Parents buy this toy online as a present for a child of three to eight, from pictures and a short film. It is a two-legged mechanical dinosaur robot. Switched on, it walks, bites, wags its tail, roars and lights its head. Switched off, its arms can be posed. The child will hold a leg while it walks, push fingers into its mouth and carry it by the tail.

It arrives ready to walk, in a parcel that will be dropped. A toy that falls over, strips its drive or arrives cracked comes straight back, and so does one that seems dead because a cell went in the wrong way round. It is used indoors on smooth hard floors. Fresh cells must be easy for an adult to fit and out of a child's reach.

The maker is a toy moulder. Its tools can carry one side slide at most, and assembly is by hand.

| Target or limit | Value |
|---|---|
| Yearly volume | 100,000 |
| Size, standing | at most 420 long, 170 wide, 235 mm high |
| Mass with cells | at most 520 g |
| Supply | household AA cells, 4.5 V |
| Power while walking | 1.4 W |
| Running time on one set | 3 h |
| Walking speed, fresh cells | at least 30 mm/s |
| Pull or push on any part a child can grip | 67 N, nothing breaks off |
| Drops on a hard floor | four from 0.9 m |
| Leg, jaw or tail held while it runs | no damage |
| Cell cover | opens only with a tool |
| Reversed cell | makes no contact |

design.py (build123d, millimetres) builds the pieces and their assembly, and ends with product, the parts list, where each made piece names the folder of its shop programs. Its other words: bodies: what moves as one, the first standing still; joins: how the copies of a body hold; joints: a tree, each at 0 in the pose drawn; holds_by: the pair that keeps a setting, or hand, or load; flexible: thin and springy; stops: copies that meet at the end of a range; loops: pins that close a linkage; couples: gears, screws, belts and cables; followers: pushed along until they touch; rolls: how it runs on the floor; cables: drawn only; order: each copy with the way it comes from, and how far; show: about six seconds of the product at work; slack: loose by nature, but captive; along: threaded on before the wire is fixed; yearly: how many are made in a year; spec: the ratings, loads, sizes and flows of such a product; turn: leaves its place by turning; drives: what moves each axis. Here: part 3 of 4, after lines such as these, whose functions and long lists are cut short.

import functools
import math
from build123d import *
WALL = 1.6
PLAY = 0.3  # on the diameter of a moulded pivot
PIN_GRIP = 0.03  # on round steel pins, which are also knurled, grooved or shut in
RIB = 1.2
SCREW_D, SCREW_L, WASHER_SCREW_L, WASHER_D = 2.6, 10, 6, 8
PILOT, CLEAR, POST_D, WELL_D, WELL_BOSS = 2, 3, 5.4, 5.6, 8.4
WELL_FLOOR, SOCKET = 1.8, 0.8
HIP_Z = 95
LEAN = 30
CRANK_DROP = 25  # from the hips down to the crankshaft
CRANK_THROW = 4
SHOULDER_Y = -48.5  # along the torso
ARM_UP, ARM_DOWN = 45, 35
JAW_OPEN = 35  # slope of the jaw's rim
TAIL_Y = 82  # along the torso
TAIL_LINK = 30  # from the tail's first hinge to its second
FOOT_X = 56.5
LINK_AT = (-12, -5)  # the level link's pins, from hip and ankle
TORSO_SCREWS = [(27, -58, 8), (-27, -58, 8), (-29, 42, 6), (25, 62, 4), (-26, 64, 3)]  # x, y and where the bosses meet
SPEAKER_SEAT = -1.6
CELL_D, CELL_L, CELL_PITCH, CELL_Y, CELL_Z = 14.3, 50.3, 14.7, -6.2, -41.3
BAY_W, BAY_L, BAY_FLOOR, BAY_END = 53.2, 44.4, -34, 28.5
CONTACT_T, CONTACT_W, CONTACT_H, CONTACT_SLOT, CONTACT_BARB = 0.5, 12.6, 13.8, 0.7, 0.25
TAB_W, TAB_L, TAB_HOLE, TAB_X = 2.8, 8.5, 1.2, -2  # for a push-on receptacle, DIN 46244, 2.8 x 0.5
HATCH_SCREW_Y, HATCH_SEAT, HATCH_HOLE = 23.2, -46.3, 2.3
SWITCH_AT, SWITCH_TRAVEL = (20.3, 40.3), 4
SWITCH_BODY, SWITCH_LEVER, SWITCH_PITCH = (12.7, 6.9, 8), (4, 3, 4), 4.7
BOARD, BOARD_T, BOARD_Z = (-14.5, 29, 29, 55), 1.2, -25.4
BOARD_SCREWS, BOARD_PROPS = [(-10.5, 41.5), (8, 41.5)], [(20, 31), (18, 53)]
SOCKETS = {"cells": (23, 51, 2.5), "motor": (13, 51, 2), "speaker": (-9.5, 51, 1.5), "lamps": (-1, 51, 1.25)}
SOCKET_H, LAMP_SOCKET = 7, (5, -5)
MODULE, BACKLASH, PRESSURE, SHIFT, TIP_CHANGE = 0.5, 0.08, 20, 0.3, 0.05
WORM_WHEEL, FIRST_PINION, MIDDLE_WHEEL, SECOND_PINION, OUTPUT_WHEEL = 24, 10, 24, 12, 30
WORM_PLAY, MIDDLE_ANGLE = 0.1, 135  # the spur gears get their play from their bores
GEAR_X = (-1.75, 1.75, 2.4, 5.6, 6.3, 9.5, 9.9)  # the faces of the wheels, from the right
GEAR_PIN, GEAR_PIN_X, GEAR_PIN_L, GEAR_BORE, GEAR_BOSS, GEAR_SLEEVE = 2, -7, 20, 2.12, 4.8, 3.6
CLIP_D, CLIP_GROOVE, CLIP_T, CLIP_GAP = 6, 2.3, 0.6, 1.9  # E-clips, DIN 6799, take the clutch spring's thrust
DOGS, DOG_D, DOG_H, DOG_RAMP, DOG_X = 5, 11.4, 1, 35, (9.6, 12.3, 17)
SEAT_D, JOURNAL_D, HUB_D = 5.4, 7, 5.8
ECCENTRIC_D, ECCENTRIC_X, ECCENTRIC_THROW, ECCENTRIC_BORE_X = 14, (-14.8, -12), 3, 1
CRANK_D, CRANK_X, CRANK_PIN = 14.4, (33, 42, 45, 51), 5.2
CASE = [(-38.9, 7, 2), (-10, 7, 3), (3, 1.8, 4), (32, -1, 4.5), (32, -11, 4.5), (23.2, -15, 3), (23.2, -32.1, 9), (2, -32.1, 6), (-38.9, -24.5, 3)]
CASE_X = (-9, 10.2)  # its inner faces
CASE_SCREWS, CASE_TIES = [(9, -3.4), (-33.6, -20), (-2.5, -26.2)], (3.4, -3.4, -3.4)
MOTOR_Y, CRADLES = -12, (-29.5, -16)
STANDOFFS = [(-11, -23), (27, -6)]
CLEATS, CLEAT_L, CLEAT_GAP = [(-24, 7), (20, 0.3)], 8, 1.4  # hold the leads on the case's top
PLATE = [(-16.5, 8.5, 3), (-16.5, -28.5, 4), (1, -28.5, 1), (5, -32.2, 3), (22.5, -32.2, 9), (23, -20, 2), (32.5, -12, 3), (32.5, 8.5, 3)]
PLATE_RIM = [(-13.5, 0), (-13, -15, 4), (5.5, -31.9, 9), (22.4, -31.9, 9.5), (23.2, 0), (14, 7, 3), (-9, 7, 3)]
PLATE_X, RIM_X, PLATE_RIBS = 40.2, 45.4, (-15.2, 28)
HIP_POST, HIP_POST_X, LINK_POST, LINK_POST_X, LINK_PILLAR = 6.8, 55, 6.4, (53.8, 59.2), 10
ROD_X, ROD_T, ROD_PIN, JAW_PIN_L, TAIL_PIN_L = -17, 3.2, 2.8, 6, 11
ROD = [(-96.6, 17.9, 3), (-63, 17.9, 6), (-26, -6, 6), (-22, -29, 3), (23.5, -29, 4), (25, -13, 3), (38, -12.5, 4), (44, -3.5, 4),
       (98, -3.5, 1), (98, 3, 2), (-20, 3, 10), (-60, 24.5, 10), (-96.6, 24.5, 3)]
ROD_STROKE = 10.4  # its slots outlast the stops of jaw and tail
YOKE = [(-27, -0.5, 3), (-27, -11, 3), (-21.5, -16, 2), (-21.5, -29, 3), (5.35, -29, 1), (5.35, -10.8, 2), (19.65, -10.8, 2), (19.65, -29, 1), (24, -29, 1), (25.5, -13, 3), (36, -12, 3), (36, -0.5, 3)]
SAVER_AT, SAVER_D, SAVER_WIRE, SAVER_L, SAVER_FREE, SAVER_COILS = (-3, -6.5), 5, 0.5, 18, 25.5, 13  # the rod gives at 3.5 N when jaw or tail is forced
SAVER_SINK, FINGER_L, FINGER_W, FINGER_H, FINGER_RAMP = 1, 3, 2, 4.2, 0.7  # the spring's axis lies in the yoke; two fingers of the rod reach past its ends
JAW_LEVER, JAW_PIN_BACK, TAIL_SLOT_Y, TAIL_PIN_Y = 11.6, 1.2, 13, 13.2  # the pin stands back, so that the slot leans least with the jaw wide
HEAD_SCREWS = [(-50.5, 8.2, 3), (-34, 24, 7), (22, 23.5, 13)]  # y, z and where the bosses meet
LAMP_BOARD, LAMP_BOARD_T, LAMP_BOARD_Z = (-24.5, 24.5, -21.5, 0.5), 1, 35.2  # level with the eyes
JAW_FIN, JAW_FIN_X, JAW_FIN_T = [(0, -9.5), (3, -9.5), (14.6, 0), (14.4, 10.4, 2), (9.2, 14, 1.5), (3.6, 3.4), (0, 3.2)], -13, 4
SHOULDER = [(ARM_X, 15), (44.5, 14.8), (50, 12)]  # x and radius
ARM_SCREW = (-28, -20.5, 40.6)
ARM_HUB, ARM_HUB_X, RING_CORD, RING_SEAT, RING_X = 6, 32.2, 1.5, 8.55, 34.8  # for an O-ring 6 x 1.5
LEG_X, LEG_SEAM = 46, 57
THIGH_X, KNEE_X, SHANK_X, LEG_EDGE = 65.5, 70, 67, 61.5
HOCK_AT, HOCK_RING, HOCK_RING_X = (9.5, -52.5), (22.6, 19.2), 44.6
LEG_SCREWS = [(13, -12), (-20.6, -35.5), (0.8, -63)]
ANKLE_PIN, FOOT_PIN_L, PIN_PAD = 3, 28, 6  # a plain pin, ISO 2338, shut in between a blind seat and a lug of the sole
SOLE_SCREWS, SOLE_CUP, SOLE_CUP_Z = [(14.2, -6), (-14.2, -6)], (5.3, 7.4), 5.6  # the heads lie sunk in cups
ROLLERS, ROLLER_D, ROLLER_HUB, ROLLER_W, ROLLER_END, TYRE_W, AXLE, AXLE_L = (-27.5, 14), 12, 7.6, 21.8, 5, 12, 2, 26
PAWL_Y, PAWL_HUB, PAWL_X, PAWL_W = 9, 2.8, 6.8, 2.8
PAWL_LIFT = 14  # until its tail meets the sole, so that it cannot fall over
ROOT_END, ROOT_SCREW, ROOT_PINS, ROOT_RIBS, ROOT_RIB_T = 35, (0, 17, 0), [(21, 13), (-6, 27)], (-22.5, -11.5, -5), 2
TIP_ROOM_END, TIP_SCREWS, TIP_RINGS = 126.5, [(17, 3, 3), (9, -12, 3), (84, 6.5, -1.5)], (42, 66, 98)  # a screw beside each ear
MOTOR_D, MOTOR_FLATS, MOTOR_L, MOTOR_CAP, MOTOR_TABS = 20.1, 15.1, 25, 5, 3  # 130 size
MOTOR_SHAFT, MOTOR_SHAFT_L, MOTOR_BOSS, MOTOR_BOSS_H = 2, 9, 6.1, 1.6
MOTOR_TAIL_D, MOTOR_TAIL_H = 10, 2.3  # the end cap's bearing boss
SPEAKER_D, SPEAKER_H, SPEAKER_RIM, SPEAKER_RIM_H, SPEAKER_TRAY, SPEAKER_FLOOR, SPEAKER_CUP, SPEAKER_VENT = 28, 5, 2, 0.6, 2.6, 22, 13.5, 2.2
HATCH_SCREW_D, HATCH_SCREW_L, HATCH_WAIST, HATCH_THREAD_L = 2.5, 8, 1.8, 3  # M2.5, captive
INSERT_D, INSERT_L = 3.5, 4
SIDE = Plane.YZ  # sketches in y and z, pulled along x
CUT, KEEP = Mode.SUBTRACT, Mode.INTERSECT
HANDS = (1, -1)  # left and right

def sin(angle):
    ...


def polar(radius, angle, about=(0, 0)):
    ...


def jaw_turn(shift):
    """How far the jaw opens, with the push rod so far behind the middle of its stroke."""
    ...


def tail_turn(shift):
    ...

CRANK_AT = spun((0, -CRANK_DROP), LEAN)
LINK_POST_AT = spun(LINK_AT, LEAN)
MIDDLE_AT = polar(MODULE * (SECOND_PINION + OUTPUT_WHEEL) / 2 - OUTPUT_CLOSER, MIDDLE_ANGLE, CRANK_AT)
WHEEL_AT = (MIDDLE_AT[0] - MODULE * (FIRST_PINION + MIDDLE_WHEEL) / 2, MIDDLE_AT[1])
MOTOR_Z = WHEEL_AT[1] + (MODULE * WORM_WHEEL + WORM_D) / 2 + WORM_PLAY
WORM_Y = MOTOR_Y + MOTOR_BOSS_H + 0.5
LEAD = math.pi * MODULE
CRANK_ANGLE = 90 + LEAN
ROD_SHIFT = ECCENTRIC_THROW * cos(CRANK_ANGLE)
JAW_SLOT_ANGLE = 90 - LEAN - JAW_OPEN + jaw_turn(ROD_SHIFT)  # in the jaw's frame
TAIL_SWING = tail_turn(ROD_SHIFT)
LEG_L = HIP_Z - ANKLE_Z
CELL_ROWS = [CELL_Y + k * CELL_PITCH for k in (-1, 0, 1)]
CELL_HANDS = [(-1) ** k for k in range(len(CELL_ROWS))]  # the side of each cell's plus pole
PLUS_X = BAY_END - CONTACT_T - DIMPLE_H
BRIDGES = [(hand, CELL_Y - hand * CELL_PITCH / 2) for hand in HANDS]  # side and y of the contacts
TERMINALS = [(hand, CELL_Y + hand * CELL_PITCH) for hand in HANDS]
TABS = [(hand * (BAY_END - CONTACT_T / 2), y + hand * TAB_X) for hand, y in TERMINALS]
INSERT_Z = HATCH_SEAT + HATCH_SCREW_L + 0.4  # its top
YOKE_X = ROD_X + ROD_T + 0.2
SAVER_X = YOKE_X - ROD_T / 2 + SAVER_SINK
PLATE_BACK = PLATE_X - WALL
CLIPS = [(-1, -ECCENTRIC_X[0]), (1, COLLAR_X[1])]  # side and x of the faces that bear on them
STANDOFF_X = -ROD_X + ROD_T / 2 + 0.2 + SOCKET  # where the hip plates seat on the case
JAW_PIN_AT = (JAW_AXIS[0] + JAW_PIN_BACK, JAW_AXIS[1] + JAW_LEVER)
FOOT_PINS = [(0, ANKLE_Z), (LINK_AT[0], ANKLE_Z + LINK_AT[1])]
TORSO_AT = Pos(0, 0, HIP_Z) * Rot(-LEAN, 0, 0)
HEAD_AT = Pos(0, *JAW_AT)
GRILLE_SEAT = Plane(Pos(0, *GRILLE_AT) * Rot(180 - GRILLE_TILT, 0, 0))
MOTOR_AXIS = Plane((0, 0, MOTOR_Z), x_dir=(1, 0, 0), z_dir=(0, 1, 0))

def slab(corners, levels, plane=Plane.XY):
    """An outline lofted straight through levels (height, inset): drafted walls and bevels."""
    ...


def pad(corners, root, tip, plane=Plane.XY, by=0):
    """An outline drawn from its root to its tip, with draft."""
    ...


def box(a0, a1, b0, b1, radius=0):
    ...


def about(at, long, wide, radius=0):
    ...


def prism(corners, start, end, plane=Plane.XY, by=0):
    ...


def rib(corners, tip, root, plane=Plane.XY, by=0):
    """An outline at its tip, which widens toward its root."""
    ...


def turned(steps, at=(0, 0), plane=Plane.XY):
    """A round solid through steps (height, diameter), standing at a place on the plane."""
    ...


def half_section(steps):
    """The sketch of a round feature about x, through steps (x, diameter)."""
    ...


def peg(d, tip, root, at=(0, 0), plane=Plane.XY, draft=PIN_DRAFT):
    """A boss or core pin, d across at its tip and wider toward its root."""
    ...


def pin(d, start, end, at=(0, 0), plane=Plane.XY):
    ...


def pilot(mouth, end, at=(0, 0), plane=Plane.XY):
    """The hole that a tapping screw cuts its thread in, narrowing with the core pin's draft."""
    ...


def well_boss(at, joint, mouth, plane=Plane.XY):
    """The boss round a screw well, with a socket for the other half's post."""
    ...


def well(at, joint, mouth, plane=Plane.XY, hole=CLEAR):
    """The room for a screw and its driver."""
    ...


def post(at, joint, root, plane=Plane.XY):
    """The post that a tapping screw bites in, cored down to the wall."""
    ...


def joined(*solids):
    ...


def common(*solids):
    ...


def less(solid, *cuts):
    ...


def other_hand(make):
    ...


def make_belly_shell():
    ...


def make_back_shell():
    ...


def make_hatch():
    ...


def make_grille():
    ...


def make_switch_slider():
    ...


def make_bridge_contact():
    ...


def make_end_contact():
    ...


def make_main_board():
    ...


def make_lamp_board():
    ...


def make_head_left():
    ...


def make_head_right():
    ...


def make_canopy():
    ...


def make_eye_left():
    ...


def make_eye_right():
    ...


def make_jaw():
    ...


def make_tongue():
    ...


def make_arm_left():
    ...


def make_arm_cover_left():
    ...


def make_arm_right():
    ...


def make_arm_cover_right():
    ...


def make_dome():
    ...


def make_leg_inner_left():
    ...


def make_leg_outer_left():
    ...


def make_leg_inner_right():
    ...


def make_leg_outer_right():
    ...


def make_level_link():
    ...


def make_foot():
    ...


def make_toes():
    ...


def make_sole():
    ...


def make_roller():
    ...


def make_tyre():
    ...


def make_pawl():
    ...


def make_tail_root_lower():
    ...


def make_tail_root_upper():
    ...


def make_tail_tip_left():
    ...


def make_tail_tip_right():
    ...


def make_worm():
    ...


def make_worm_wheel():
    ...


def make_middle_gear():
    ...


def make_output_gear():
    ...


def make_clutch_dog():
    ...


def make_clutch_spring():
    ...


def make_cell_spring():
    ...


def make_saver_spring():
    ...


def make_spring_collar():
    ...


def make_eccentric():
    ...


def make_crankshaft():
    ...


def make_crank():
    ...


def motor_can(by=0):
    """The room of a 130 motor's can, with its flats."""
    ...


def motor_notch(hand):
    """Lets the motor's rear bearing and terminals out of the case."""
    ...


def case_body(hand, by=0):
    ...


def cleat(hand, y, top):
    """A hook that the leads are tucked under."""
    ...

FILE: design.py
def case_half(hand, features, holes):
    wall, shoulder, roof = CASE_X[hand > 0] + hand * WALL / 2, -(ROD_X if hand > 0 else YOKE_X) - ROD_T / 2 - 0.25, CASE[0][1] - WALL / 2
    standoff = [(wall, WELL_BOSS), (hand * shoulder, WELL_BOSS - 0.2), (hand * shoulder, POST_D + 0.06), (hand * STANDOFF_X, POST_D - 0.1)]
    with BuildPart() as case:
        add(case_body(hand))
        add([case_body(hand, WALL), motor_notch(hand)], mode=CUT)
        cradles = [rib(box(y - RIB / 2, y + RIB / 2, MOTOR_Z - MOTOR_D / 2 - WALL, roof), 0, wall, SIDE) for y in CRADLES]
        add(less(joined(*cradles), motor_can(0.08)))
        front = rib(box(MOTOR_Y + 0.1, MOTOR_Y + 0.1 + RIB, MOTOR_Z - 7, roof), 0, wall, SIDE)
        add(less(front, pin(MOTOR_BOSS + 0.1, MOTOR_Y - 1, 0, plane=MOTOR_AXIS)))  # centres the motor's boss
        add([turned(standoff, at, SIDE) for at in STANDOFFS])  # carry the hip plate, and guide yoke and push rod
        add([cleat(hand, *at) for at in CLEATS])
        add(features)
        add([*holes, *(pilot(hand * STANDOFF_X, wall - hand * WALL, at, SIDE) for at in STANDOFFS)], mode=CUT)
    return case.part


def make_gear_case_right():
    wall, boss = CASE_X[0] - WALL / 2, GEAR_X[0] - 0.3
    features = [peg(GEAR_BOSS, boss, wall, WHEEL_AT, SIDE), peg(GEAR_BOSS, boss - 0.25, wall, MIDDLE_AT, SIDE), peg(JOURNAL_D + 3, CASE_X[0] + 3, wall, CRANK_AT, SIDE),
                *(post(at, CASE_X[1] + 0.1, wall, SIDE) for at in CASE_SCREWS),
                *(common(rib(about((y, z + tie), 3, 3), -0.2, wall, SIDE), case_body(-1, WALL / 2)) for (y, z), tie in zip(CASE_SCREWS, CASE_TIES))]  # ties to the wall
    holes = [turned([(wall - 2, JOURNAL_D + 0.18), (wall, JOURNAL_D + 0.1), (0, JOURNAL_D + 0.26)], CRANK_AT, SIDE),
             *(pin(GEAR_PIN - PIN_GRIP, GEAR_PIN_X, 0, at, SIDE) for at in (WHEEL_AT, MIDDLE_AT))]
    return case_half(-1, features, holes)


def make_gear_case_left():
    face, end = CASE_X[1] + WALL, GEAR_PIN_X + GEAR_PIN_L + 0.3
    features = [peg(GEAR_BOSS, GEAR_X[4] + 0.3, face - 0.5, WHEEL_AT, SIDE), *(peg(GEAR_BOSS + 0.8, end + RIB, face - 0.5, at, SIDE) for at in (WHEEL_AT, MIDDLE_AT)),
                *(peg(POST_D + 2.6, CASE_X[1] - SOCKET, face - 0.5, at, SIDE) for at in CASE_SCREWS)]
    holes = [pin(JOURNAL_D + 0.15, 20, 30, CRANK_AT, SIDE), *(peg(GEAR_PIN + 0.12, end, 0, at, SIDE) for at in (WHEEL_AT, MIDDLE_AT)),
             *(turned([(5, POST_D + 0.3), (CASE_X[1] + 0.1, POST_D + 0.2), (CASE_X[1] + 0.1, CLEAR), (face + 1, CLEAR)], at, SIDE) for at in CASE_SCREWS)]
    return case_half(1, features, holes)


def post_cores(by=0):
    back = PLATE_BACK - 1
    return [peg(HIP_POST - 3.6 + by, HIP_POST_X - 8.2 + by, back, plane=SIDE), peg(LINK_POST - 1.2 + by, LINK_POST_X[1] - 8.4 + by, back, LINK_POST_AT, SIDE)]


@functools.cache
def make_hip_plate_left():
    back, thigh, (shoulder, end) = PLATE_BACK, LEG_X - 0.3, LINK_POST_X
    with BuildPart() as plate:
        add(pad(PLATE, back, PLATE_X, SIDE))
        add(less(pad(PLATE_RIM, PLATE_X, RIM_X, SIDE), rib(PLATE_RIM, PLATE_X, RIM_X + 1, SIDE, 1.4)))  # the rim that fills the belly's notch
        add(turned([(CRANK_X[0] + 1, JOURNAL_D + 3), (back, JOURNAL_D + 3.2), (CRANK_X[1] - 0.3, JOURNAL_D + 3)], CRANK_AT, SIDE))  # crank bearing
        revolve(half_section([(back, HIP_POST + 2.8), (thigh, HIP_POST + 2.6), (thigh, HIP_POST + 0.6), (LEG_X, HIP_POST),
                              (HIP_POST_X - 0.3, HIP_POST - 0.18), (HIP_POST_X, HIP_POST - 0.7)]), Axis.X)
        add(turned([(back, LINK_PILLAR + 0.3), (shoulder, LINK_PILLAR), (shoulder, LINK_POST), (end - 0.3, LINK_POST - 0.12), (end, LINK_POST - 0.7)], LINK_POST_AT, SIDE))
        y, z = LINK_POST_AT
        webs = [about((0, 0), 60, WALL), about((0, 0), WALL, 80), about((y - 4, z), 4, 7), box(y, 0, z - WALL / 2, z + WALL / 2), box(y - WALL / 2, y + WALL / 2, -30, 0)]
        add(common(joined(*(rib(web, RIM_X - 0.3, PLATE_X, SIDE) for web in webs)), prism(PLATE_RIM, PLATE_X, RIM_X, SIDE, 0.7)))  # tie the posts to the rim
        add([well_boss(at, STANDOFF_X, back, SIDE) for at in STANDOFFS])
        add([well(at, STANDOFF_X, PLATE_X, SIDE) for at in STANDOFFS], mode=CUT)
        add(turned([(CRANK_X[0], JOURNAL_D + 0.28), (back, JOURNAL_D + 0.15), (CRANK_X[2], JOURNAL_D + 0.3)], CRANK_AT, SIDE), mode=CUT)
        add([*post_cores(), pilot(HIP_POST_X, HIP_POST_X - 7, plane=SIDE), pilot(end, end - 7, LINK_POST_AT, SIDE)], mode=CUT)
    return plate.part


def make_hip_plate_right():
    return other_hand(make_hip_plate_left)


def saver_trough(x):
    """The saver spring's room, open toward the other plate; x is the middle of the plate meant."""
    y, z = SAVER_AT
    return pin(SAVER_D + PLAY, -y - SAVER_L / 2, SAVER_L / 2 - y, (SAVER_X - x, z), Plane.XZ)


def saver_mouth():
    """The way into the yoke's trough, with a lead-in at both ends."""
    return slab(about(SAVER_AT, SAVER_L, SAVER_D + PLAY), [(-ROD_T / 2, -0.4), (0.4 - ROD_T / 2, 0), (SAVER_X - YOKE_X, 0)], SIDE)


def sliding_plate(corners, x, stroke, slots):
    """slots: the place and the width of each."""
    with BuildPart() as plate:
        add(slab(corners, [(-ROD_T / 2, 0.03), (0, 0), (ROD_T / 2, 0.03)], SIDE))
        with BuildSketch(SIDE):
            for at, wide in slots:
                with Locations(at):
                    SlotCenterToCenter(stroke, wide)
        extrude(amount=ROD_T, both=True, mode=CUT)
        add(saver_trough(x), mode=CUT)
    return plate.part


def make_yoke():
    plate = sliding_plate(YOKE, YOKE_X, 2 * ECCENTRIC_THROW + 1, [(at, POST_D + PLAY) for at in STANDOFFS])  # its fork straddles the eccentric
    with BuildPart() as yoke:
        add(plate)
        add(saver_mouth(), mode=CUT)
        with BuildSketch(SIDE):
            with Locations(SAVER_AT):
                Rectangle(SAVER_L, SAVER_D - 1)
                RectangleRounded(SAVER_L + 2 * (FINGER_L + ECCENTRIC_THROW + PLAY) + ROD_STROKE, FINGER_W + 0.4, 0.5)  # the way of the rod's fingers
        extrude(amount=ROD_T, both=True, mode=CUT)
    return yoke.part


def make_push_rod():
    plate = sliding_plate(ROD, ROD_X, ROD_STROKE, [(STANDOFFS[0], POST_D + 1), (STANDOFFS[1], POST_D + PLAY), (CRANK_AT, CLIP_D + 1.4)])
    (y, z), root, tip = SAVER_AT, ROD_T / 2, ROD_T / 2 + FINGER_H
    with BuildPart() as rod:
        add(plate)
        for hand in HANDS:  # the fingers, whose ramps ease the spring between them
            near, far = y + hand * SAVER_L / 2, y + hand * (SAVER_L / 2 + FINGER_L)
            add(slab(box(near, far, z - FINGER_W / 2, z + FINGER_W / 2), [(root, 0), (tip - FINGER_RAMP, [0.04, 0.04, 0.04, 0]), (tip, [0.3, 0.3, 0.3, FINGER_RAMP])], SIDE))
        add(turned([(0, ROD_PIN), (JAW_PIN_L - 0.4, ROD_PIN), (JAW_PIN_L, ROD_PIN - 0.8)], JAW_PIN_AT, SIDE))
        add(turned([(0, ROD_PIN), (1 - TAIL_PIN_L, ROD_PIN), (-TAIL_PIN_L, ROD_PIN - 1.2)], (0, TAIL_Y + TAIL_PIN_Y)))
    return rod.part


# Bought parts
def screw(d, long, head_d, head_h, point, washer=0, waist=()):
    tip = [(-long, d * 0.2), (d * 0.8 - long, d)] if point else [(-long, d * 0.76), (0.3 - long, d)]
    seat = [(0, washer), (0.6, washer), (0.6, head_d)] if washer else [(0, head_d)]
    with BuildPart() as part:
        add(turned([*tip, *(waist or [(0, d)]), *seat, (head_h * 0.58, head_d), (head_h, head_d * 0.67)]))
        with Locations((0, 0, head_h)):  # cross recess
            Box(d, 0.6, head_h, mode=CUT)
            Box(0.6, d, head_h, mode=CUT)
    return part.part


def make_tapping_screw():
    return screw(SCREW_D, SCREW_L, 4.9, 2.16, True)


def make_washer_screw():
    return screw(SCREW_D, WASHER_SCREW_L, 4.9, 2.16, False, WASHER_D)


def make_hatch_screw():
    step = HATCH_THREAD_L - HATCH_SCREW_L
    return screw(HATCH_SCREW_D, HATCH_SCREW_L, 5, 2.1, False, waist=[(step, HATCH_SCREW_D), (step, HATCH_WAIST), (0, HATCH_WAIST)])


def make_hatch_insert():
    with BuildPart() as sleeve:
        with BuildSketch():
            Circle(INSERT_D / 2)
            Circle(HATCH_SCREW_D / 2, mode=CUT)
        extrude(amount=-INSERT_L)
    return sleeve.part


def dowel(d, long):
    with BuildPart() as part:
        Cylinder(d / 2, long, align=(Align.CENTER, Align.CENTER, Align.MIN))
        chamfer(part.edges().filter_by(GeomType.CIRCLE), d / 10)
    return part.part


def make_gear_pin():
    return dowel(GEAR_PIN, GEAR_PIN_L)


def make_ankle_pin():
    return dowel(ANKLE_PIN, FOOT_PIN_L)


def make_roller_axle():
    return dowel(AXLE, AXLE_L)


def make_shaft_clip():
    with BuildPart() as clip:
        with BuildSketch():
            Circle(CLIP_D / 2)
            Circle(CLIP_GROOVE / 2, mode=CUT)
            Rectangle(CLIP_D, CLIP_GAP, align=(Align.MIN, Align.CENTER), mode=CUT)
        extrude(amount=CLIP_T)
    return clip.part


def make_friction_ring():
    with BuildPart() as ring:
        Torus((ARM_HUB + RING_CORD) / 2, RING_CORD / 2)
    return ring.part


def make_cell():
    with BuildPart() as cell:
        Cylinder(CELL_D / 2, CELL_L - 1.2, align=(Align.CENTER, Align.CENTER, Align.MIN))
        chamfer(cell.edges().filter_by(GeomType.CIRCLE), 0.45)
        Cylinder(2.55, CELL_L, align=(Align.CENTER, Align.CENTER, Align.MIN))
    return cell.part


def make_motor():
    top = Align.CENTER, Align.CENTER, Align.MAX
    with BuildPart() as motor:
        for start, long, less_by in ((0, MOTOR_L - MOTOR_CAP, 0), (MOTOR_CAP - MOTOR_L, MOTOR_CAP, 1)):  # the can and its plastic end cap
            with BuildSketch(Plane.XY.offset(start)):
                Circle((MOTOR_D - less_by) / 2)
                Rectangle(MOTOR_D + 1, MOTOR_FLATS - less_by, mode=KEEP)
            extrude(amount=-long)
        fillet(motor.faces().sort_by(Axis.Z)[-1].edges(), 0.9)
        Cylinder(MOTOR_BOSS / 2, MOTOR_BOSS_H, align=(Align.CENTER, Align.CENTER, Align.MIN))
        Cylinder(MOTOR_SHAFT / 2 + 0.02, 2 * MOTOR_BOSS_H + 2, mode=CUT)
        with Locations((0, 0, -MOTOR_L)):
            Cylinder(MOTOR_TAIL_D / 2, MOTOR_TAIL_H, align=top)
        with Locations([(hand * MOTOR_D / 3, 0, -MOTOR_L) for hand in HANDS]):
            Box(0.4, 2, MOTOR_TABS, align=top)
    return motor.part


def make_motor_shaft():
    with BuildPart() as shaft:
        add(turned([(-MOTOR_BOSS_H - 0.9, MOTOR_SHAFT), (MOTOR_SHAFT_L - 0.2, MOTOR_SHAFT), (MOTOR_SHAFT_L, MOTOR_SHAFT - 0.4)]))
    return shaft.part

def make_speaker_basket():
    a, b, g = SPEAKER_D / 2 - SPEAKER_RIM - 0.8, SPEAKER_FLOOR / 2, -SPEAKER_RIM_H
    with BuildPart() as basket:
        with BuildSketch(Plane.XZ):  # 0.5 mm sheet, pressed to a tray with a flat rim
            with BuildLine():
                Polyline((0, -SPEAKER_TRAY), (b, -SPEAKER_TRAY), (a, g), (SPEAKER_D / 2, g), (SPEAKER_D / 2, g - 0.5), (a + 0.5, g - 0.5),
                         (b + 0.4, -SPEAKER_TRAY - 0.5), (0, -SPEAKER_TRAY - 0.5), close=True)
            make_face()
        revolve(axis=Axis.Z)
        with PolarLocations((SPEAKER_CUP + SPEAKER_FLOOR) / 4, 6):
            Cylinder(SPEAKER_VENT / 2, 100, mode=CUT)
        with Locations((0, 0, -SPEAKER_H)):
            Cylinder(SPEAKER_CUP / 2, SPEAKER_H - SPEAKER_TRAY, align=(Align.CENTER, Align.CENTER, Align.MIN))  # the magnet in its cup
        fillet(basket.edges().group_by(Axis.Z)[0], 0.5)
    return basket.part


def make_speaker_cone():
    a, g, c = SPEAKER_D / 2 - SPEAKER_RIM, -SPEAKER_RIM_H, SPEAKER_CUP * 0.36
    roll, low = 0.07 * SPEAKER_D, -SPEAKER_TRAY + 0.6
    with BuildPart() as cone:
        with BuildSketch(Plane.XZ):  # rim, roll, cone and dome: one curve drawn twice, 0.25 mm apart
            with BuildLine():
                for up in (0, 0.25):
                    Line((a - 0.02, g + up), (a - 0.8, g + up))
                    ThreePointArc((a - 0.8, g + up), (a - 0.8 - roll / 2, g + up + 0.1 * roll), (a - 0.8 - roll, g + up))
                    Line((a - 0.8 - roll, g + up), (c, low + up))
                    ThreePointArc((c, low + up), (c / 2, low + up + 0.19 * c), (0, low + up + 0.25 * c))
                Line((a - 0.02, g), (a - 0.02, g + 0.25))
                Line((0, low + 0.25 * c), (0, low + 0.25 * c + 0.25))
            make_face()
        revolve(axis=Axis.Z)
    return cone.part


def make_speaker_gasket():
    with BuildPart() as gasket:
        Cylinder(SPEAKER_D / 2, SPEAKER_RIM_H, align=(Align.CENTER, Align.CENTER, Align.MAX))
        Cylinder(SPEAKER_D / 2 - SPEAKER_RIM, SPEAKER_RIM_H, align=(Align.CENTER, Align.CENTER, Align.MAX), mode=CUT)
    return gasket.part


def make_speaker_terminals():
    wide = (SPEAKER_FLOOR - SPEAKER_CUP) / 2 - 0.6
    with BuildPart() as terminals:
        with Locations((0, -(SPEAKER_FLOOR + SPEAKER_CUP) / 4, -SPEAKER_TRAY - 0.5)):
            Box(SPEAKER_CUP * 0.38, wide, 0.6, align=(Align.CENTER, Align.CENTER, Align.MAX))
        with Locations([(hand * SPEAKER_CUP * 0.1, -(SPEAKER_FLOOR + SPEAKER_CUP) / 4, -SPEAKER_TRAY - 1.1) for hand in HANDS]):
            Cylinder(min(wide, SPEAKER_CUP * 0.2) * 0.4, 0.2, align=(Align.CENTER, Align.CENTER, Align.MAX))  # solder
    return terminals.part


def make_switch_body():
    long, wide, high = SWITCH_BODY
    with BuildPart() as body:
        with Locations((0, 0, high / 2)):
            Box(long - 0.4, wide - 0.4, high)  # base
            with Locations((0, 0, 0.4)):
                Box(long, wide, high - 0.8)  # steel frame folded round it
        with Locations((0, 0, high)):
            Box(SWITCH_LEVER[0] + SWITCH_TRAVEL + 0.2, SWITCH_LEVER[1] + 0.2, 2, mode=CUT)
        with Locations([(k * SWITCH_PITCH, 0, -1.2) for k in (-1, 0, 1)]):
            Box(1.2, 0.4, 4)
    return body.part


def make_switch_lever():
    with BuildPart() as lever:
        with Locations((-SWITCH_TRAVEL / 2, 0, SWITCH_BODY[2] - 0.95)):
            Box(SWITCH_LEVER[0], SWITCH_LEVER[1], SWITCH_LEVER[2] + 0.95, align=(Align.CENTER, Align.CENTER, Align.MIN))
    return lever.part


# Where the pieces stand
def meshed(angle, teeth, other, toward):
    """The turn of a gear that meshes with one standing at an angle; toward is the way from that one to it."""
    return (toward + 180 + (180 - (angle - toward) * teeth) / other) % (360 / other)


MIDDLE_TURN = meshed(CRANK_ANGLE, OUTPUT_WHEEL, SECOND_PINION, MIDDLE_ANGLE)
WHEEL_TURN = meshed(MIDDLE_TURN, MIDDLE_WHEEL, FIRST_PINION, 180)
WORM_TURN = 90 - 360 * (WHEEL_AT[0] - math.radians(WHEEL_TURN - 90) * MODULE * WORM_WHEEL / 2 - WORM_Y) / LEAD
CRANKSHAFT_AT = TORSO_AT * Pos(0, *CRANK_AT) * Rot(CRANK_ANGLE, 0, 0)
MOTOR_AT = TORSO_AT * Pos(0, MOTOR_Y, MOTOR_Z) * Rot(-90, 0, 0)
JAW_PLACE = HEAD_AT * Rot(JAW_OPEN, 0, 0)
SHOULDER_AT = Pos((TORSO_AT * Pos(0, SHOULDER_Y)).position)
HIP_AT = Pos(0, 0, HIP_Z)
ROOT_AT = TORSO_AT * Pos(0, TAIL_Y) * Rot(0, 0, TAIL_SWING)
TIP_AT = ROOT_AT * Pos(0, TAIL_LINK) * Rot(0, 0, -TAIL_SWING) * Rot(LEAN, 0, 0)
GRILLE_PLACE = TORSO_AT * GRILLE_SEAT.location
SPEAKER_AT = GRILLE_PLACE * Pos(0, 0, SPEAKER_SEAT) * Rot(0, 0, 180)
SWITCH_PLACE = TORSO_AT * Pos(*SWITCH_AT, BOARD_Z) * Rot(0, 180, 0)
FEET = [Pos(hand * FOOT_X, 0) for hand in HANDS]
WHEELS = [foot * Pos(0, y, ROLLER_D / 2) for foot in FEET for y in ROLLERS]
FROM_BELOW = Rot(180, 0, 0)


def sideways(hand, x, at=(0, 0)):
    """A place at x on that side, with its z pointing outward."""
    return Pos(hand * x, *at) * Rot(0, hand * 90, 0)


def in_bay(hand, y):
    return TORSO_AT * Plane((hand * BAY_END, y, BAY_FLOOR), x_dir=(0, hand, 0), z_dir=(-hand, 0, 0)).location


if __name__ == "__main__":
    long_screw, short_screw, dome = make_tapping_screw(), make_washer_screw(), make_dome()
    foot, toes, sole, link, crank = make_foot(), make_toes(), make_sole(), make_level_link(), make_crank()
    roller, tyre, pawl, axle, ankle_pin, gear_pin = make_roller(), make_tyre(), make_pawl(), make_roller_axle(), make_ankle_pin(), make_gear_pin()
    bridge, terminal, cell, cell_spring = make_bridge_contact(), make_end_contact(), make_cell(), make_cell_spring()
    ring, clip = make_friction_ring(), make_shaft_clip()
    assembly = Compound(children=[
        TORSO_AT * make_belly_shell(),  # Belly shell-1
        TORSO_AT * make_back_shell(),  # Back shell-1
        *[TORSO_AT * Pos(x, y, joint - WELL_FLOOR) * FROM_BELOW * long_screw for x, y, joint in TORSO_SCREWS],  # Torso screw
        TORSO_AT * make_hatch(),  # Battery hatch-1
        TORSO_AT * Pos(0, HATCH_SCREW_Y, HATCH_SEAT) * FROM_BELOW * make_hatch_screw(),  # Hatch screw-1
        TORSO_AT * Pos(0, HATCH_SCREW_Y, INSERT_Z) * make_hatch_insert(),  # Hatch insert-1
        *[in_bay(*spot) * bridge for spot in BRIDGES],  # Bridge contact
        *[in_bay(*spot) * terminal for spot in TERMINALS],  # End contact
        *[TORSO_AT * sideways(hand, CONTACT_T - BAY_END, (y, CELL_Z)) * cell_spring for hand, y in zip(CELL_HANDS, CELL_ROWS)],  # Cell spring
        *[TORSO_AT * sideways(hand, PLUS_X - CELL_L, (y, CELL_Z)) * cell for hand, y in zip(CELL_HANDS, CELL_ROWS)],  # Cell
        GRILLE_PLACE * make_grille(),  # Speaker grille-1
        SPEAKER_AT * make_speaker_basket(),  # Speaker basket-1
        SPEAKER_AT * make_speaker_cone(),  # Speaker cone-1
        SPEAKER_AT * make_speaker_gasket(),  # Speaker gasket-1
        SPEAKER_AT * make_speaker_terminals(),  # Speaker terminals-1
        TORSO_AT * Pos(0, 0, BOARD_Z) * make_main_board(),  # Main board-1
        *[TORSO_AT * Pos(*at, BOARD_Z + BOARD_T) * long_screw for at in BOARD_SCREWS],  # Board screw
        SWITCH_PLACE * make_switch_body(),  # Switch body-1
        SWITCH_PLACE * make_switch_lever(),  # Switch lever-1
        TORSO_AT * Pos(SWITCH_AT[0] + SWITCH_TRAVEL / 2, SWITCH_AT[1]) * make_switch_slider(),  # Switch slider-1
        TORSO_AT * make_gear_case_right(),  # Gear case right-1
        TORSO_AT * make_gear_case_left(),  # Gear case left-1
        *[TORSO_AT * sideways(1, CASE_X[1] + WALL, at) * long_screw for at in CASE_SCREWS],  # Case screw
        MOTOR_AT * Rot(0, 0, 90) * make_motor(),  # Motor-1
        MOTOR_AT * make_motor_shaft(),  # Motor shaft-1
        MOTOR_AT * Pos(0, 0, WORM_Y - MOTOR_Y) * Rot(0, 0, WORM_TURN) * make_worm(),  # Worm-1
        *[TORSO_AT * sideways(1, GEAR_PIN_X, at) * gear_pin for at in (WHEEL_AT, MIDDLE_AT)],  # Gear pin
        TORSO_AT * Pos(0, *WHEEL_AT) * Rot(WHEEL_TURN, 0, 0) * make_worm_wheel(),  # Worm wheel-1
        TORSO_AT * Pos(0, *MIDDLE_AT) * Rot(MIDDLE_TURN, 0, 0) * make_middle_gear(),  # Middle gear-1
        CRANKSHAFT_AT * make_output_gear(),  # Output gear-1
        CRANKSHAFT_AT * make_clutch_dog(),  # Clutch dog-1
        CRANKSHAFT_AT * sideways(1, DOG_X[1]) * make_clutch_spring(),  # Clutch spring-1
        CRANKSHAFT_AT * make_spring_collar(),  # Spring collar-1
        CRANKSHAFT_AT * make_eccentric(),  # Eccentric-1
        CRANKSHAFT_AT * make_crankshaft(),  # Crankshaft-1
        *[CRANKSHAFT_AT * sideways(hand, x) * clip for hand, x in CLIPS],  # Shaft clip
        *[CRANKSHAFT_AT * Rot(0, 0, turn) * crank for turn in (0, 180)],  # Crank
        TORSO_AT * Pos(YOKE_X, ROD_SHIFT) * make_yoke(),  # Yoke-1
        TORSO_AT * Pos(SAVER_X, SAVER_AT[0] + ROD_SHIFT - SAVER_L / 2, SAVER_AT[1]) * Rot(-90, 0, 0) * make_saver_spring(),  # Saver spring-1
        TORSO_AT * Pos(ROD_X, ROD_SHIFT) * make_push_rod(),  # Push rod-1
        TORSO_AT * make_hip_plate_left(),  # Hip plate left-1
        TORSO_AT * make_hip_plate_right(),  # Hip plate right-1
        *[TORSO_AT * sideways(hand, STANDOFF_X + WELL_FLOOR, at) * long_screw for hand in HANDS for at in STANDOFFS],  # Plate screw
        HEAD_AT * make_head_left(),  # Head left-1
        HEAD_AT * make_head_right(),  # Head right-1
        *[HEAD_AT * sideways(-1, WELL_FLOOR - joint, (y, z)) * long_screw for y, z, joint in HEAD_SCREWS],  # Head screw
        HEAD_AT * make_canopy(),  # Canopy lens-1
        HEAD_AT * make_eye_left(),  # Eye lens left-1
        HEAD_AT * make_eye_right(),  # Eye lens right-1
        HEAD_AT * Pos(0, 0, LAMP_BOARD_Z) * make_lamp_board(),  # Lamp board-1
        JAW_PLACE * make_jaw(),  # Lower jaw-1
        JAW_PLACE * make_tongue(),  # Tongue-1
        SHOULDER_AT * make_arm_left(),  # Arm left-1
        SHOULDER_AT * make_arm_right(),  # Arm right-1
        SHOULDER_AT * make_arm_cover_left(),  # Arm cover left-1
        SHOULDER_AT * make_arm_cover_right(),  # Arm cover right-1
        *[SHOULDER_AT * sideways(-hand, WELL_FLOOR - ARM_SCREW[2], ARM_SCREW[:2]) * long_screw for hand in HANDS],  # Arm screw
        *[SHOULDER_AT * sideways(-hand, -ARM_HUB_X) * short_screw for hand in HANDS],  # Shoulder screw
        *[SHOULDER_AT * sideways(hand, RING_X) * ring for hand in HANDS],  # Friction ring
        *[SHOULDER_AT * sideways(hand, SHOULDER[-1][0]) * dome for hand in HANDS],  # Dome
        *[HIP_AT * sideways(hand, SHANK_X, HOCK_AT) * dome for hand in HANDS],  # Dome
        HIP_AT * make_leg_inner_left(),  # Leg inner left-1
        HIP_AT * make_leg_inner_right(),  # Leg inner right-1
        HIP_AT * make_leg_outer_left(),  # Leg outer left-1
        HIP_AT * make_leg_outer_right(),  # Leg outer right-1
        *[HIP_AT * sideways(hand, LEG_SEAM + WELL_FLOOR, at) * long_screw for hand in HANDS for at in LEG_SCREWS],  # Leg screw
        *[HIP_AT * Pos(hand * FOOT_X, *LINK_AT) * link for hand in HANDS],  # Level link
        *[HIP_AT * sideways(hand, x, at) * short_screw for hand in HANDS for x, at in ((HIP_POST_X, (0, 0)), (LINK_POST_X[1], LINK_AT))],  # Hip screw
        *[HIP_AT * sideways(hand, CRANK_X[3], (0, hand * CRANK_THROW - CRANK_DROP)) * short_screw for hand in HANDS],  # Crank screw
        *[place * foot for place in FEET],  # Foot
        *[place * toes for place in FEET],  # Toes
        *[place * sole for place in FEET],  # Sole
        *[place * Pos(*at, SOLE_CUP_Z) * FROM_BELOW * long_screw for place in FEET for at in SOLE_SCREWS],  # Sole screw
        *[place * sideways(1, -FOOT_PIN_L / 2, at) * ankle_pin for place in FEET for at in FOOT_PINS],  # Ankle pin
        *[place * roller for place in WHEELS],  # Ratchet roller
        *[place * tyre for place in WHEELS],  # Tyre
        *[place * sideways(1, -AXLE_L / 2) * axle for place in WHEELS],  # Roller axle
        *[place * Pos(0, PAWL_Y) * pawl for place in WHEELS],  # Pawl
        ROOT_AT * make_tail_root_lower(),  # Tail root lower-1
        ROOT_AT * make_tail_root_upper(),  # Tail root upper-1
        ROOT_AT * Pos(*ROOT_SCREW[:2], ROOT_SCREW[2] + WELL_FLOOR) * long_screw,  # Tail screw-1
        TIP_AT * make_tail_tip_left(),  # Tail tip left-1
        TIP_AT * make_tail_tip_right(),  # Tail tip right-1
        *[TIP_AT * sideways(-1, WELL_FLOOR - joint, (y, z)) * long_screw for y, z, joint in TIP_SCREWS],  # Tail screw
    ])


def spot(place, *point):
    return [round(v, 3) for v in (place * Pos(*point)).position]


def heading(place, *way):
    return [round(v, 4) for v in (place * Pos(*way)).position - place.position]


def copies(name, *numbers):
    return [f"{name}-{k}" for k in numbers]


def put(names, way=None, travel=40):
    return {"put": [names] if isinstance(names, str) else names, **({"from": way, "travel": travel} if way else {})}


def moulded(folder, material="ABS", finish="#62d40f plastic"):
    return {"folder": folder, "material": material, "finish": finish}


def lead(colour, *points, d=1.1):
    return {"d": d, "finish": f"{colour} plastic", "through": [["torso", spot(TORSO_AT, *point)] for point in points]}


def in_torso(place, *point):
    return tuple((TORSO_AT.inverse() * place * Pos(*point)).position)


def cleated(x):
    """The run of a lead along the gear case's top, under both cleats."""
    (y0, z0), (y1, z1) = ((y, top + CLEAT_GAP / 2) for y, top in CLEATS)
    return [(x, y0 - 12, z0 + 1), (x, y0 - 2, z0), (x, y0 + 2, z0), (x, y0 + 15, z0 + 0.6), (x, y1 - 3, z1 + 0.15), (x, y1 + 3, z1 - 0.3), (x, y1 + 13, z1 + 1)]


def plug(name, pole):
    """The last points of a lead, straight down into its socket on the main board."""
    x, y, pitch = SOCKETS[name]
    return [(x + (pole - 0.5) * pitch, y, BOARD_Z + BOARD_T + high) for high in (SOCKET_H + 5, 0)]


ACROSS, UP, DOWN = [1, 0, 0], heading(TORSO_AT, 0, 0, 1), heading(TORSO_AT, 0, 0, -1)
LEFTWARD, RIGHTWARD, UNDER = [1, 0, 0], [-1, 0, 0], [0, 0, -1]
ALONG = heading(TORSO_AT, 0, 1, 0)
SIDES = list(zip(("left", "right"), (1, 2), HANDS))
SOLE_WHEELS = list(zip(("left front", "left rear", "right front", "right rear"), (1, 2, 3, 4), WHEELS))
SPRUNG_CONTACTS = list(enumerate(("End contact-2", "Bridge contact-1", "Bridge contact-2"), 1))  # at the minus pole of each cell
LEG_SWING = math.degrees(math.asin(CRANK_THROW / CRANK_DROP))
JAW_RANGE, TAIL_RANGE = ([turn(shift) - turn(ROD_SHIFT) for shift in (ECCENTRIC_THROW, -ECCENTRIC_THROW)] for turn in (jaw_turn, tail_turn))
LEG_HINGE = {"axis": ACROSS, "range": [-LEG_SWING, LEG_SWING]}
STRIDE = 4 * LEG_L * sin(LEG_SWING)  # walked in one turn of the cranks
POM, WHITE, BLACK, TEAL = "acetal (POM)", "#f0ede0 plastic", "#202024 plastic", "#2fb5b0 plastic"
MOTOR_NAME, SWITCH_NAME = "small brushed DC motor 130, 6 V, 12500 rpm, knurled shaft", "slide switch SPDT, 12.7 x 6.9, 4 mm travel, lever 4"
SPEAKER_NAME, SPEAKER = "small loudspeaker 28 x 5, 32 ohm, 0.25 W", [f"Speaker {name}-1" for name in ("basket", "cone", "gasket", "terminals")]
WASHER_SCREW = {"bought": "washer-head tapping screw 2.6 x 6, head 8", "material": "steel", "finish": "zinc steel", "grams": 0.6,
                "threads": [{"male": True, "d": SCREW_D, "pitch": -1.17, "from": [0, 0, 0], "to": [0, 0, -WASHER_SCREW_L]}]}

product = {
    "name": "Walking mechanical dinosaur toy robot",
    "yearly": 100000,
    "pieces": {
        **{name: moulded(name.lower().replace(" ", "_")) for name in (
            "Belly shell", "Back shell", "Head left", "Head right", "Tongue", "Arm left", "Arm right", "Arm cover left", "Arm cover right", "Leg inner left", "Leg inner right",
            "Leg outer left", "Leg outer right", "Level link", "Foot", "Sole", "Tail root lower", "Tail root upper", "Tail tip left", "Tail tip right",
            "Hip plate left", "Hip plate right")},
        "Battery hatch": moulded("hatch"),
        "Lower jaw": moulded("jaw"),
        "Speaker grille": moulded("grille", finish="#35c9b8 paint"),
        "Switch slider": moulded("switch_slider", finish="#c01810 plastic"),
        "Canopy lens": moulded("canopy", "PC", "#1a1a24 plastic"),  # clear, tinted smoke, so that the lamps show through
        "Eye lens left": moulded("eye_left", "PC", "#6fd0c0 plastic"),  # both are clear, tinted teal
        "Eye lens right": moulded("eye_right", "PC", "#6fd0c0 plastic"),
        "Dome": moulded("dome", finish=TEAL),
        "Toes": moulded("toes", finish=BLACK),
        "Gear case left": moulded("gear_case_left", finish=BLACK),
        "Gear case right": moulded("gear_case_right", finish=BLACK),
        "Yoke": moulded("yoke", finish=BLACK),
        "Push rod": moulded("push_rod", finish=BLACK),
        "Worm": moulded("worm", "PA6", WHITE),
        "Worm wheel": moulded("worm_wheel", POM, WHITE),
        "Middle gear": moulded("middle_gear", "PA6", WHITE),
        "Output gear": moulded("output_gear", POM, WHITE),
        "Clutch dog": moulded("clutch_dog", "PA6", WHITE),
        "Spring collar": moulded("spring_collar", POM, WHITE),
        "Eccentric": moulded("eccentric", POM, WHITE),
        "Crank": moulded("crank", POM, WHITE),
        "Ratchet roller": moulded("roller", POM, WHITE),
        "Pawl": moulded("pawl", "PA6", WHITE),
        "Tyre": moulded("tyre", "TPE", "black rubber"),
        "Crankshaft": {"folder": "crankshaft", "material": "steel C45", "finish": "zinc steel"},
        "Clutch spring": {"folder": "clutch_spring", "material": "stainless steel 304", "finish": "steel"},
        "Saver spring": {"folder": "saver_spring", "material": "stainless steel 304", "finish": "steel"},
        "Bridge contact": {"folder": "bridge_contact", "material": "steel DC01", "finish": "nickel"},
        "End contact": {"folder": "end_contact", "material": "steel DC01", "finish": "nickel"},
        "Cell spring": {"folder": "cell_spring", "material": "spring steel", "finish": "nickel"},
        "Main board": {"folder": "main_board", "material": "FR4", "finish": "green"},
        "Lamp board": {"folder": "lamp_board", "material": "FR4", "finish": "green"},
        "Motor": {"bought": MOTOR_NAME, "material": "steel", "finish": "zinc steel", "grams": 16.6},
        "Motor shaft": {"bought": MOTOR_NAME, "material": "steel", "finish": "steel", "grams": 0.27},
        "Speaker basket": {"bought": SPEAKER_NAME, "material": "zinc steel", "finish": "zinc steel", "grams": 5.2},
        "Speaker cone": {"bought": SPEAKER_NAME, "material": "paper or polyester film", "finish": "black", "grams": 0.16, "flexible": True},
        "Speaker gasket": {"bought": SPEAKER_NAME, "material": "grey board", "finish": "grey", "grams": 0.08},
        "Speaker terminals": {"bought": SPEAKER_NAME, "material": "epoxy board with solder pads", "finish": "green", "grams": 0.03},
        "Switch body": {"bought": SWITCH_NAME, "material": "steel", "finish": "zinc steel", "grams": 1.54},
        "Switch lever": {"bought": SWITCH_NAME, "material": "pom", "finish": "black plastic", "grams": 0.3},
        "Cell": {"bought": "CELL AA"},
        "Friction ring": {"bought": f"ORING {ARM_HUB}x{RING_CORD}"},
        "Shaft clip": {"bought": f"DIN6799 {CLIP_GROOVE}"},
        "Gear pin": {"bought": f"ISO2338 {GEAR_PIN}x{GEAR_PIN_L}"},
        "Ankle pin": {"bought": f"ISO2338 {ANKLE_PIN}x{FOOT_PIN_L}"},
        "Roller axle": {"bought": f"ISO2338 {AXLE}x{AXLE_L}"},
        "Hatch screw": {"bought": f"captive pan head screw M{HATCH_SCREW_D} x {HATCH_SCREW_L}, waisted", "material": "steel", "finish": "zinc steel", "grams": 0.45,
                        "threads": [{"male": True, "d": HATCH_SCREW_D, "pitch": 0.45, "from": [0, 0, HATCH_THREAD_L - HATCH_SCREW_L], "to": [0, 0, -HATCH_SCREW_L]}]},
        "Hatch insert": {"bought": f"INSERT M{HATCH_SCREW_D}x{INSERT_L}"},
        **{f"{name} screw": {"bought": f"TAPPING {SCREW_D}x{SCREW_L}"} for name in ("Torso", "Board", "Case", "Plate", "Head", "Arm", "Leg", "Sole", "Tail")},
        **{f"{name} screw": WASHER_SCREW for name in ("Shoulder", "Hip", "Crank")},
    },
    "bodies": {
        "torso": ["Belly shell-1"],
        "switch": ["Switch lever-1", "Switch slider-1"],
        "rotor": ["Motor shaft-1", "Worm-1"],
        "worm wheel": ["Worm wheel-1"],
        "middle gear": ["Middle gear-1"],
        "crankshaft": ["Crankshaft-1", "Output gear-1", "Clutch dog-1", "Clutch spring-1", "Spring collar-1", "Eccentric-1", *copies("Shaft clip", 1, 2),
                       *copies("Crank", 1, 2), *copies("Crank screw", 1, 2)],
        "push rod": ["Push rod-1", "Yoke-1", "Saver spring-1"],
        "jaw": ["Lower jaw-1", "Tongue-1"],
        "tail root": ["Tail root lower-1", "Tail root upper-1", "Tail screw-1"],
        "tail tip": ["Tail tip left-1", "Tail tip right-1", *copies("Tail screw", 2, 3, 4)],
        **{f"{side} arm": [f"Arm {side}-1", f"Arm cover {side}-1", f"Arm screw-{k}", f"Shoulder screw-{k}", f"Friction ring-{k}", f"Dome-{k}"] for side, k, _ in SIDES},
        **{f"{side} leg": [f"Leg inner {side}-1", f"Leg outer {side}-1", f"Dome-{k + 2}", *copies("Leg screw", 3 * k - 2, 3 * k - 1, 3 * k)] for side, k, _ in SIDES},
        **{f"{side} link": [f"Level link-{k}"] for side, k, _ in SIDES},
        **{f"{side} foot": [f"Foot-{k}", f"Toes-{k}", f"Sole-{k}", *copies("Sole screw", 2 * k - 1, 2 * k), *copies("Ankle pin", 2 * k - 1, 2 * k)] for side, k, _ in SIDES},
        **{f"{name} roller": [f"Ratchet roller-{k}", f"Tyre-{k}", f"Roller axle-{k}"] for name, k, _ in SOLE_WHEELS},
        **{f"{name} pawl": [f"Pawl-{k}"] for name, k, _ in SOLE_WHEELS},
    },
    "joins": [
        ["Speaker grille-1", "Belly shell-1", "snap"], ["Speaker gasket-1", "Speaker grille-1", "glue"],
        ["Hatch insert-1", "Belly shell-1", "press"],  # melted in
        ["Switch body-1", "Main board-1", "solder"],
        *([f"{kind} contact-{k}", "Belly shell-1", "press"] for kind in ("Bridge", "End") for k in (1, 2)),  # by their barbs
        *([f"Cell spring-{k}", plate, "solder"] for k, plate in SPRUNG_CONTACTS),
        ["Worm-1", "Motor shaft-1", "press"], *([f"Gear pin-{k}", "Gear case right-1", "press"] for k in (1, 2)),
        *([name, "Crankshaft-1", "press"] for name in ("Eccentric-1", "Spring collar-1", "Crank-1", "Crank-2")),
        ["Tongue-1", "Lower jaw-1", "glue"],  # tongue, toes, eyes and domes are solvent-welded
        *([f"Toes-{k}", f"Foot-{k}", "glue"] for _, k, _ in SIDES),
        *([f"Eye lens {side}-1", f"Head {side}-1", "glue"] for side, _, _ in SIDES),
        *([name, "Head right-1", "glue"] for name in ("Canopy lens-1", "Lamp board-1")),  # tacked in their seats, until the left cheek shuts them in
        *(join for side, k, _ in SIDES for join in ([f"Dome-{k}", f"Arm {side}-1", "glue"], [f"Dome-{k + 2}", f"Leg outer {side}-1", "glue"])),
        *([f"Ankle pin-{k}", f"Foot-{(k + 1) // 2}", "press"] for k in (1, 2, 3, 4)),
        *([f"{name}-{k}", f"Ratchet roller-{k}", "press"] for _, k, _ in SOLE_WHEELS for name in ("Tyre", "Roller axle")),
    ],
    "joints": [
        {"name": "crank", "type": "hinge", "on": "torso", "moves": "crankshaft", "at": spot(CRANKSHAFT_AT), "axis": ACROSS},
        {"name": "middle gear", "type": "hinge", "on": "torso", "moves": "middle gear", "at": spot(TORSO_AT, 0, *MIDDLE_AT), "axis": ACROSS},
        {"name": "worm wheel", "type": "hinge", "on": "torso", "moves": "worm wheel", "at": spot(TORSO_AT, 0, *WHEEL_AT), "axis": ACROSS},
        {"name": "motor", "type": "hinge", "on": "torso", "moves": "rotor", "at": spot(MOTOR_AT), "axis": ALONG},
        {"name": "switch", "type": "slide", "on": "torso", "moves": "switch", "at": spot(SWITCH_PLACE, 0, 0, SWITCH_BODY[2]), "axis": ACROSS, "range": [-SWITCH_TRAVEL, 0]},
        {"name": "push rod", "type": "slide", "on": "torso", "moves": "push rod", "at": spot(TORSO_AT, ROD_X, *STANDOFFS[1]), "axis": ALONG,
         "range": [-ECCENTRIC_THROW - ROD_SHIFT, ECCENTRIC_THROW - ROD_SHIFT]},
        # Jaw and tail range as far as the motor moves them; a hand takes them 2 to 5 degrees further, to their stops
        {"name": "jaw", "type": "hinge", "on": "torso", "moves": "jaw", "at": spot(HEAD_AT), "axis": ACROSS, "range": JAW_RANGE},
        {"name": "tail", "type": "hinge", "on": "torso", "moves": "tail root", "at": spot(ROOT_AT), "axis": UP, "range": TAIL_RANGE},
        {"name": "tail tip", "type": "hinge", "on": "tail root", "moves": "tail tip", "at": spot(TIP_AT), "axis": UP, "slack": True},
        *(joint for side, k, hand in SIDES for joint in (
            {"name": f"{side} shoulder", "type": "hinge", "on": "torso", "moves": f"{side} arm", "at": spot(SHOULDER_AT, hand * RING_X, 0), "axis": ACROSS,
             "range": [-ARM_UP, ARM_DOWN], "holds_by": [f"Friction ring-{k}", "Belly shell-1"]},
            {"name": f"{side} hip", "type": "hinge", "on": "torso", "moves": f"{side} leg", "at": spot(HIP_AT, hand * (LEG_X + HIP_POST_X) / 2, 0), **LEG_HINGE},
            {"name": f"{side} link", "type": "hinge", "on": "torso", "moves": f"{side} link", "at": spot(HIP_AT, hand * FOOT_X, *LINK_AT), **LEG_HINGE},
            {"name": f"{side} ankle", "type": "hinge", "on": f"{side} leg", "moves": f"{side} foot", "at": [hand * FOOT_X, *FOOT_PINS[0]], **LEG_HINGE})),
        *(joint for name, k, place in SOLE_WHEELS for joint in (
            {"name": f"{name} roller", "type": "hinge", "on": f"{name.split()[0]} foot", "moves": f"{name} roller", "at": spot(place), "axis": ACROSS},
            {"name": f"{name} pawl", "type": "hinge", "on": f"{name.split()[0]} foot", "moves": f"{name} pawl", "at": spot(place, 0, PAWL_Y), "axis": ACROSS,
             "range": [-PAWL_LIFT, 2]})),
    ],
    "stops": [{"joint": f"{side} shoulder", "at": at, "between": [f"Arm cover {side}-1", shell]}
              for side, _, _ in SIDES for at, shell in ((-ARM_UP, "Belly shell-1"), (ARM_DOWN, "Back shell-1"))],
    "loops": [
        *(loop for side, k, hand in SIDES for loop in (
            {"between": [f"{side} leg", "crankshaft"], "type": "slot", "at": spot(HIP_AT, hand * (LEG_X + 2), 0, hand * CRANK_THROW - CRANK_DROP),
             "axis": ACROSS, "along": [0, 0, 1]},
            {"between": [f"{side} link", f"{side} foot"], "at": [hand * FOOT_X, *FOOT_PINS[1]], "axis": ACROSS})),
        {"between": ["push rod", "crankshaft"], "type": "slot", "at": spot(CRANKSHAFT_AT, YOKE_X, ECCENTRIC_THROW), "axis": ACROSS, "along": UP},
        {"between": ["jaw", "push rod"], "type": "slot", "at": spot(TORSO_AT, JAW_FIN_X, JAW_PIN_AT[0] + ROD_SHIFT, JAW_PIN_AT[1]),
         "axis": ACROSS, "along": heading(JAW_PLACE, 0, *polar(1, JAW_SLOT_ANGLE))},
        {"between": ["tail root", "push rod"], "type": "slot", "at": spot(TORSO_AT, ROD_X, TAIL_Y + TAIL_PIN_Y + ROD_SHIFT, ROOT_RIBS[2] - 2.5),
         "axis": UP, "along": heading(ROOT_AT, 1, 0, 0)},
    ],
    "couples": [
        {"follows": "middle gear", "drive": "crank", "ratio": -OUTPUT_WHEEL / SECOND_PINION, "between": ["Middle gear-1", "Output gear-1"]},
        {"follows": "worm wheel", "drive": "middle gear", "ratio": -MIDDLE_WHEEL / FIRST_PINION, "between": ["Worm wheel-1", "Middle gear-1"]},
        {"follows": "motor", "drive": "worm wheel", "ratio": WORM_WHEEL, "between": ["Worm-1", "Worm wheel-1"]},
    ],
    "followers": [{"joint": f"{name} pawl", "between": [f"Pawl-{k}", f"Ratchet roller-{k}"], "toward": 1} for name, k, _ in SOLE_WHEELS],
    "rolls": {"along": [0, -1, 0], "wheels": [[f"{name} roller", f"Tyre-{k}"] for name, k, _ in SOLE_WHEELS]},
    # 0.5 mN m from the motor at 7,000 rpm, times 144, at 35% through worm and spurs; the clutch slips just above the peak
    "drives": [{"joint": "crank", "by": ["Motor-1", "Motor shaft-1"], "rated": 0.025, "peak": 0.05, "speed": 300, "brake": False}],
    # One rail: three AA cells, 4.5 V, 0.3 A walking and 0.75 A stalled, through the resettable fuse F1, the slide switch and the series diode D1.
    # Cells: red and black 26 AWG from push-on receptacles to J1. The voice chip U1 holds roar and tune, and works the three transistors.
    # Motor: transistor Q1 with flyback diode, red and blue 26 AWG from J2.
    # Speaker: transistor Q2, yellow 28 AWG from J3. Lamps: transistor Q3, white and grey 28 AWG from J4 through the neck to the lamp board's socket. There are no sensors.
    "cables": [
        lead("red", (*TABS[0], BAY_FLOOR + TAB_L - 0.5), (32, 7, -26.5), (34, 14, -28), (34.5, 25, -25), (33, 36, -15), (28, 46, -9), *plug("cells", 1), d=1.2),
        lead("black", (*TABS[1], BAY_FLOOR + TAB_L - 0.5), (-27.5, -26, -26), (-20, -33, -29), (0, -32, -29.5), (20, -29, -29),
             (31, -19, -30), (33, -2, -28), (34, 8, -13), (30, 18, -14), (27, 30, -14), (23, 44, -9), *plug("cells", 0), d=1.2),
        *(lead(colour, (0, MOTOR_Y - MOTOR_L - MOTOR_TABS, MOTOR_Z + hand * MOTOR_D / 3), (2, -45 + hand, MOTOR_Z + hand * MOTOR_D / 3), (5.4 - hand, -45 + hand, 6),
               *cleated(5.4 - hand), (9 + hand, 43 - hand, -1), (12.5 + hand, 50, -7), *plug("motor", pole), d=1.2)
          for colour, pole, hand in (("red", 1, 1), ("blue", 0, -1))),
        *(lead("yellow", in_torso(SPEAKER_AT, -hand * SPEAKER_CUP / 10, -(SPEAKER_FLOOR + SPEAKER_CUP) / 4, -SPEAKER_TRAY - 1.3), (hand * 1.4 - 3, -52, -16),
               (hand * 0.65 - 5.8, -49, 4), *cleated(hand * 0.65 - 5.8), (hand - 9.5, 49, -2), *plug("speaker", pole), d=1)
          for pole, hand in ((1, 1), (0, -1))),
        *(lead(colour, *(in_torso(HEAD_AT, LAMP_SOCKET[0] + hand * SOCKETS["lamps"][2] / 2, LAMP_SOCKET[1] + back, LAMP_BOARD_Z - drop) for back, drop in ((0, 0), (0, 8), (6, 16))),
               (4 + hand, -78, 19), (hand, -55, 13), *cleated(hand * 0.65 - 3), (hand - 1, 49, -2), *plug("lamps", pole), d=1)
          for colour, pole, hand in (("white", 1, 1), ("grey", 0, -1))),
    ],
    # Leads are soldered to motor and speaker beforehand. The cells' pair is pushed on the contacts' tabs from inside, before the chassis goes in.
    # All four plugs go straight down into the board's rear row before the back shell goes on; the lamp pair's other plug waits in the neck.
    "order": [
        put("Belly shell-1"),
        put("Hatch insert-1", UP, 15),
        put("End contact-1", DOWN, 30),
        *(step for k, plate in SPRUNG_CONTACTS for step in (
            {"group": f"contact {k}", "steps": [put(plate), put(f"Cell spring-{k}", [CELL_HANDS[k - 1], 0, 0], 10)]}, put(f"@contact {k}", DOWN, 30))),
        {"group": "grille", "steps": [put("Speaker grille-1"), put(SPEAKER, heading(GRILLE_PLACE, 0, 0, -1), 20)]},
        put("@grille", heading(GRILLE_PLACE, 0, 0, 1), 25),
        put("Switch slider-1", UP, 60),
        {"group": "board", "steps": [put("Main board-1"), put(["Switch body-1", "Switch lever-1"], DOWN, 15)]},
        put("@board", UP, 60),
        put(copies("Board screw", 1, 2), UP),
        {"group": "chassis", "steps": [
            put("Gear case right-1"),
            put(copies("Gear pin", 1, 2), LEFTWARD),
            put("Worm wheel-1", LEFTWARD),
            put("Middle gear-1", LEFTWARD),
            {"group": "motor", "steps": [put(["Motor-1", "Motor shaft-1"]), put("Worm-1", ALONG, 15)]},
            put("@motor", LEFTWARD),
            {"group": "shaft", "steps": [put("Crankshaft-1"), put("Shaft clip-1", heading(CRANKSHAFT_AT, 0, 0, -1), 8), put("Eccentric-1", LEFTWARD, 70)]},
            put("@shaft", RIGHTWARD, 70),
            *(put(name, LEFTWARD, 50) for name in ("Output gear-1", "Clutch dog-1", "Clutch spring-1", "Spring collar-1")),
            put("Shaft clip-2", heading(CRANKSHAFT_AT, 0, 0, 1), 8),
            put("Gear case left-1", LEFTWARD, 50),
            put(copies("Case screw", 1, 2, 3), LEFTWARD),
            {"group": "yoke", "steps": [put("Yoke-1"), put("Saver spring-1", RIGHTWARD, 10)]},  # seated on both shoulders, it stays there
            *(put(name, RIGHTWARD) for name in ("@yoke", "Push rod-1")),
            *(put(names, [hand, 0, 0]) for side, k, hand in SIDES for names in (f"Hip plate {side}-1", copies("Plate screw", 2 * k - 1, 2 * k), f"Crank-{k}"))]},
        put("@chassis", UP, 60),
        *(step for side, k, hand in SIDES for step in (
            {"group": f"{side} arm", "steps": [put(f"Arm {side}-1"), put(f"Dome-{k}", [hand, 0, 0], 12),
                                               *(put(name, [-hand, 0, 0], 20) for name in (f"Arm cover {side}-1", f"Arm screw-{k}", f"Friction ring-{k}", f"Shoulder screw-{k}"))]},
            put(f"@{side} arm", UP, 70))),
        put("Back shell-1", UP, 60),
        put(copies("Torso screw", 1, 2, 3, 4, 5), DOWN, 60),
        {"group": "right cheek", "steps": [put("Head right-1"), put("Eye lens right-1", RIGHTWARD, 15), put("Canopy lens-1", LEFTWARD, 60), put("Lamp board-1", LEFTWARD, 60)]},
        {"group": "left cheek", "steps": [put("Head left-1"), put("Eye lens left-1", LEFTWARD, 15)]},
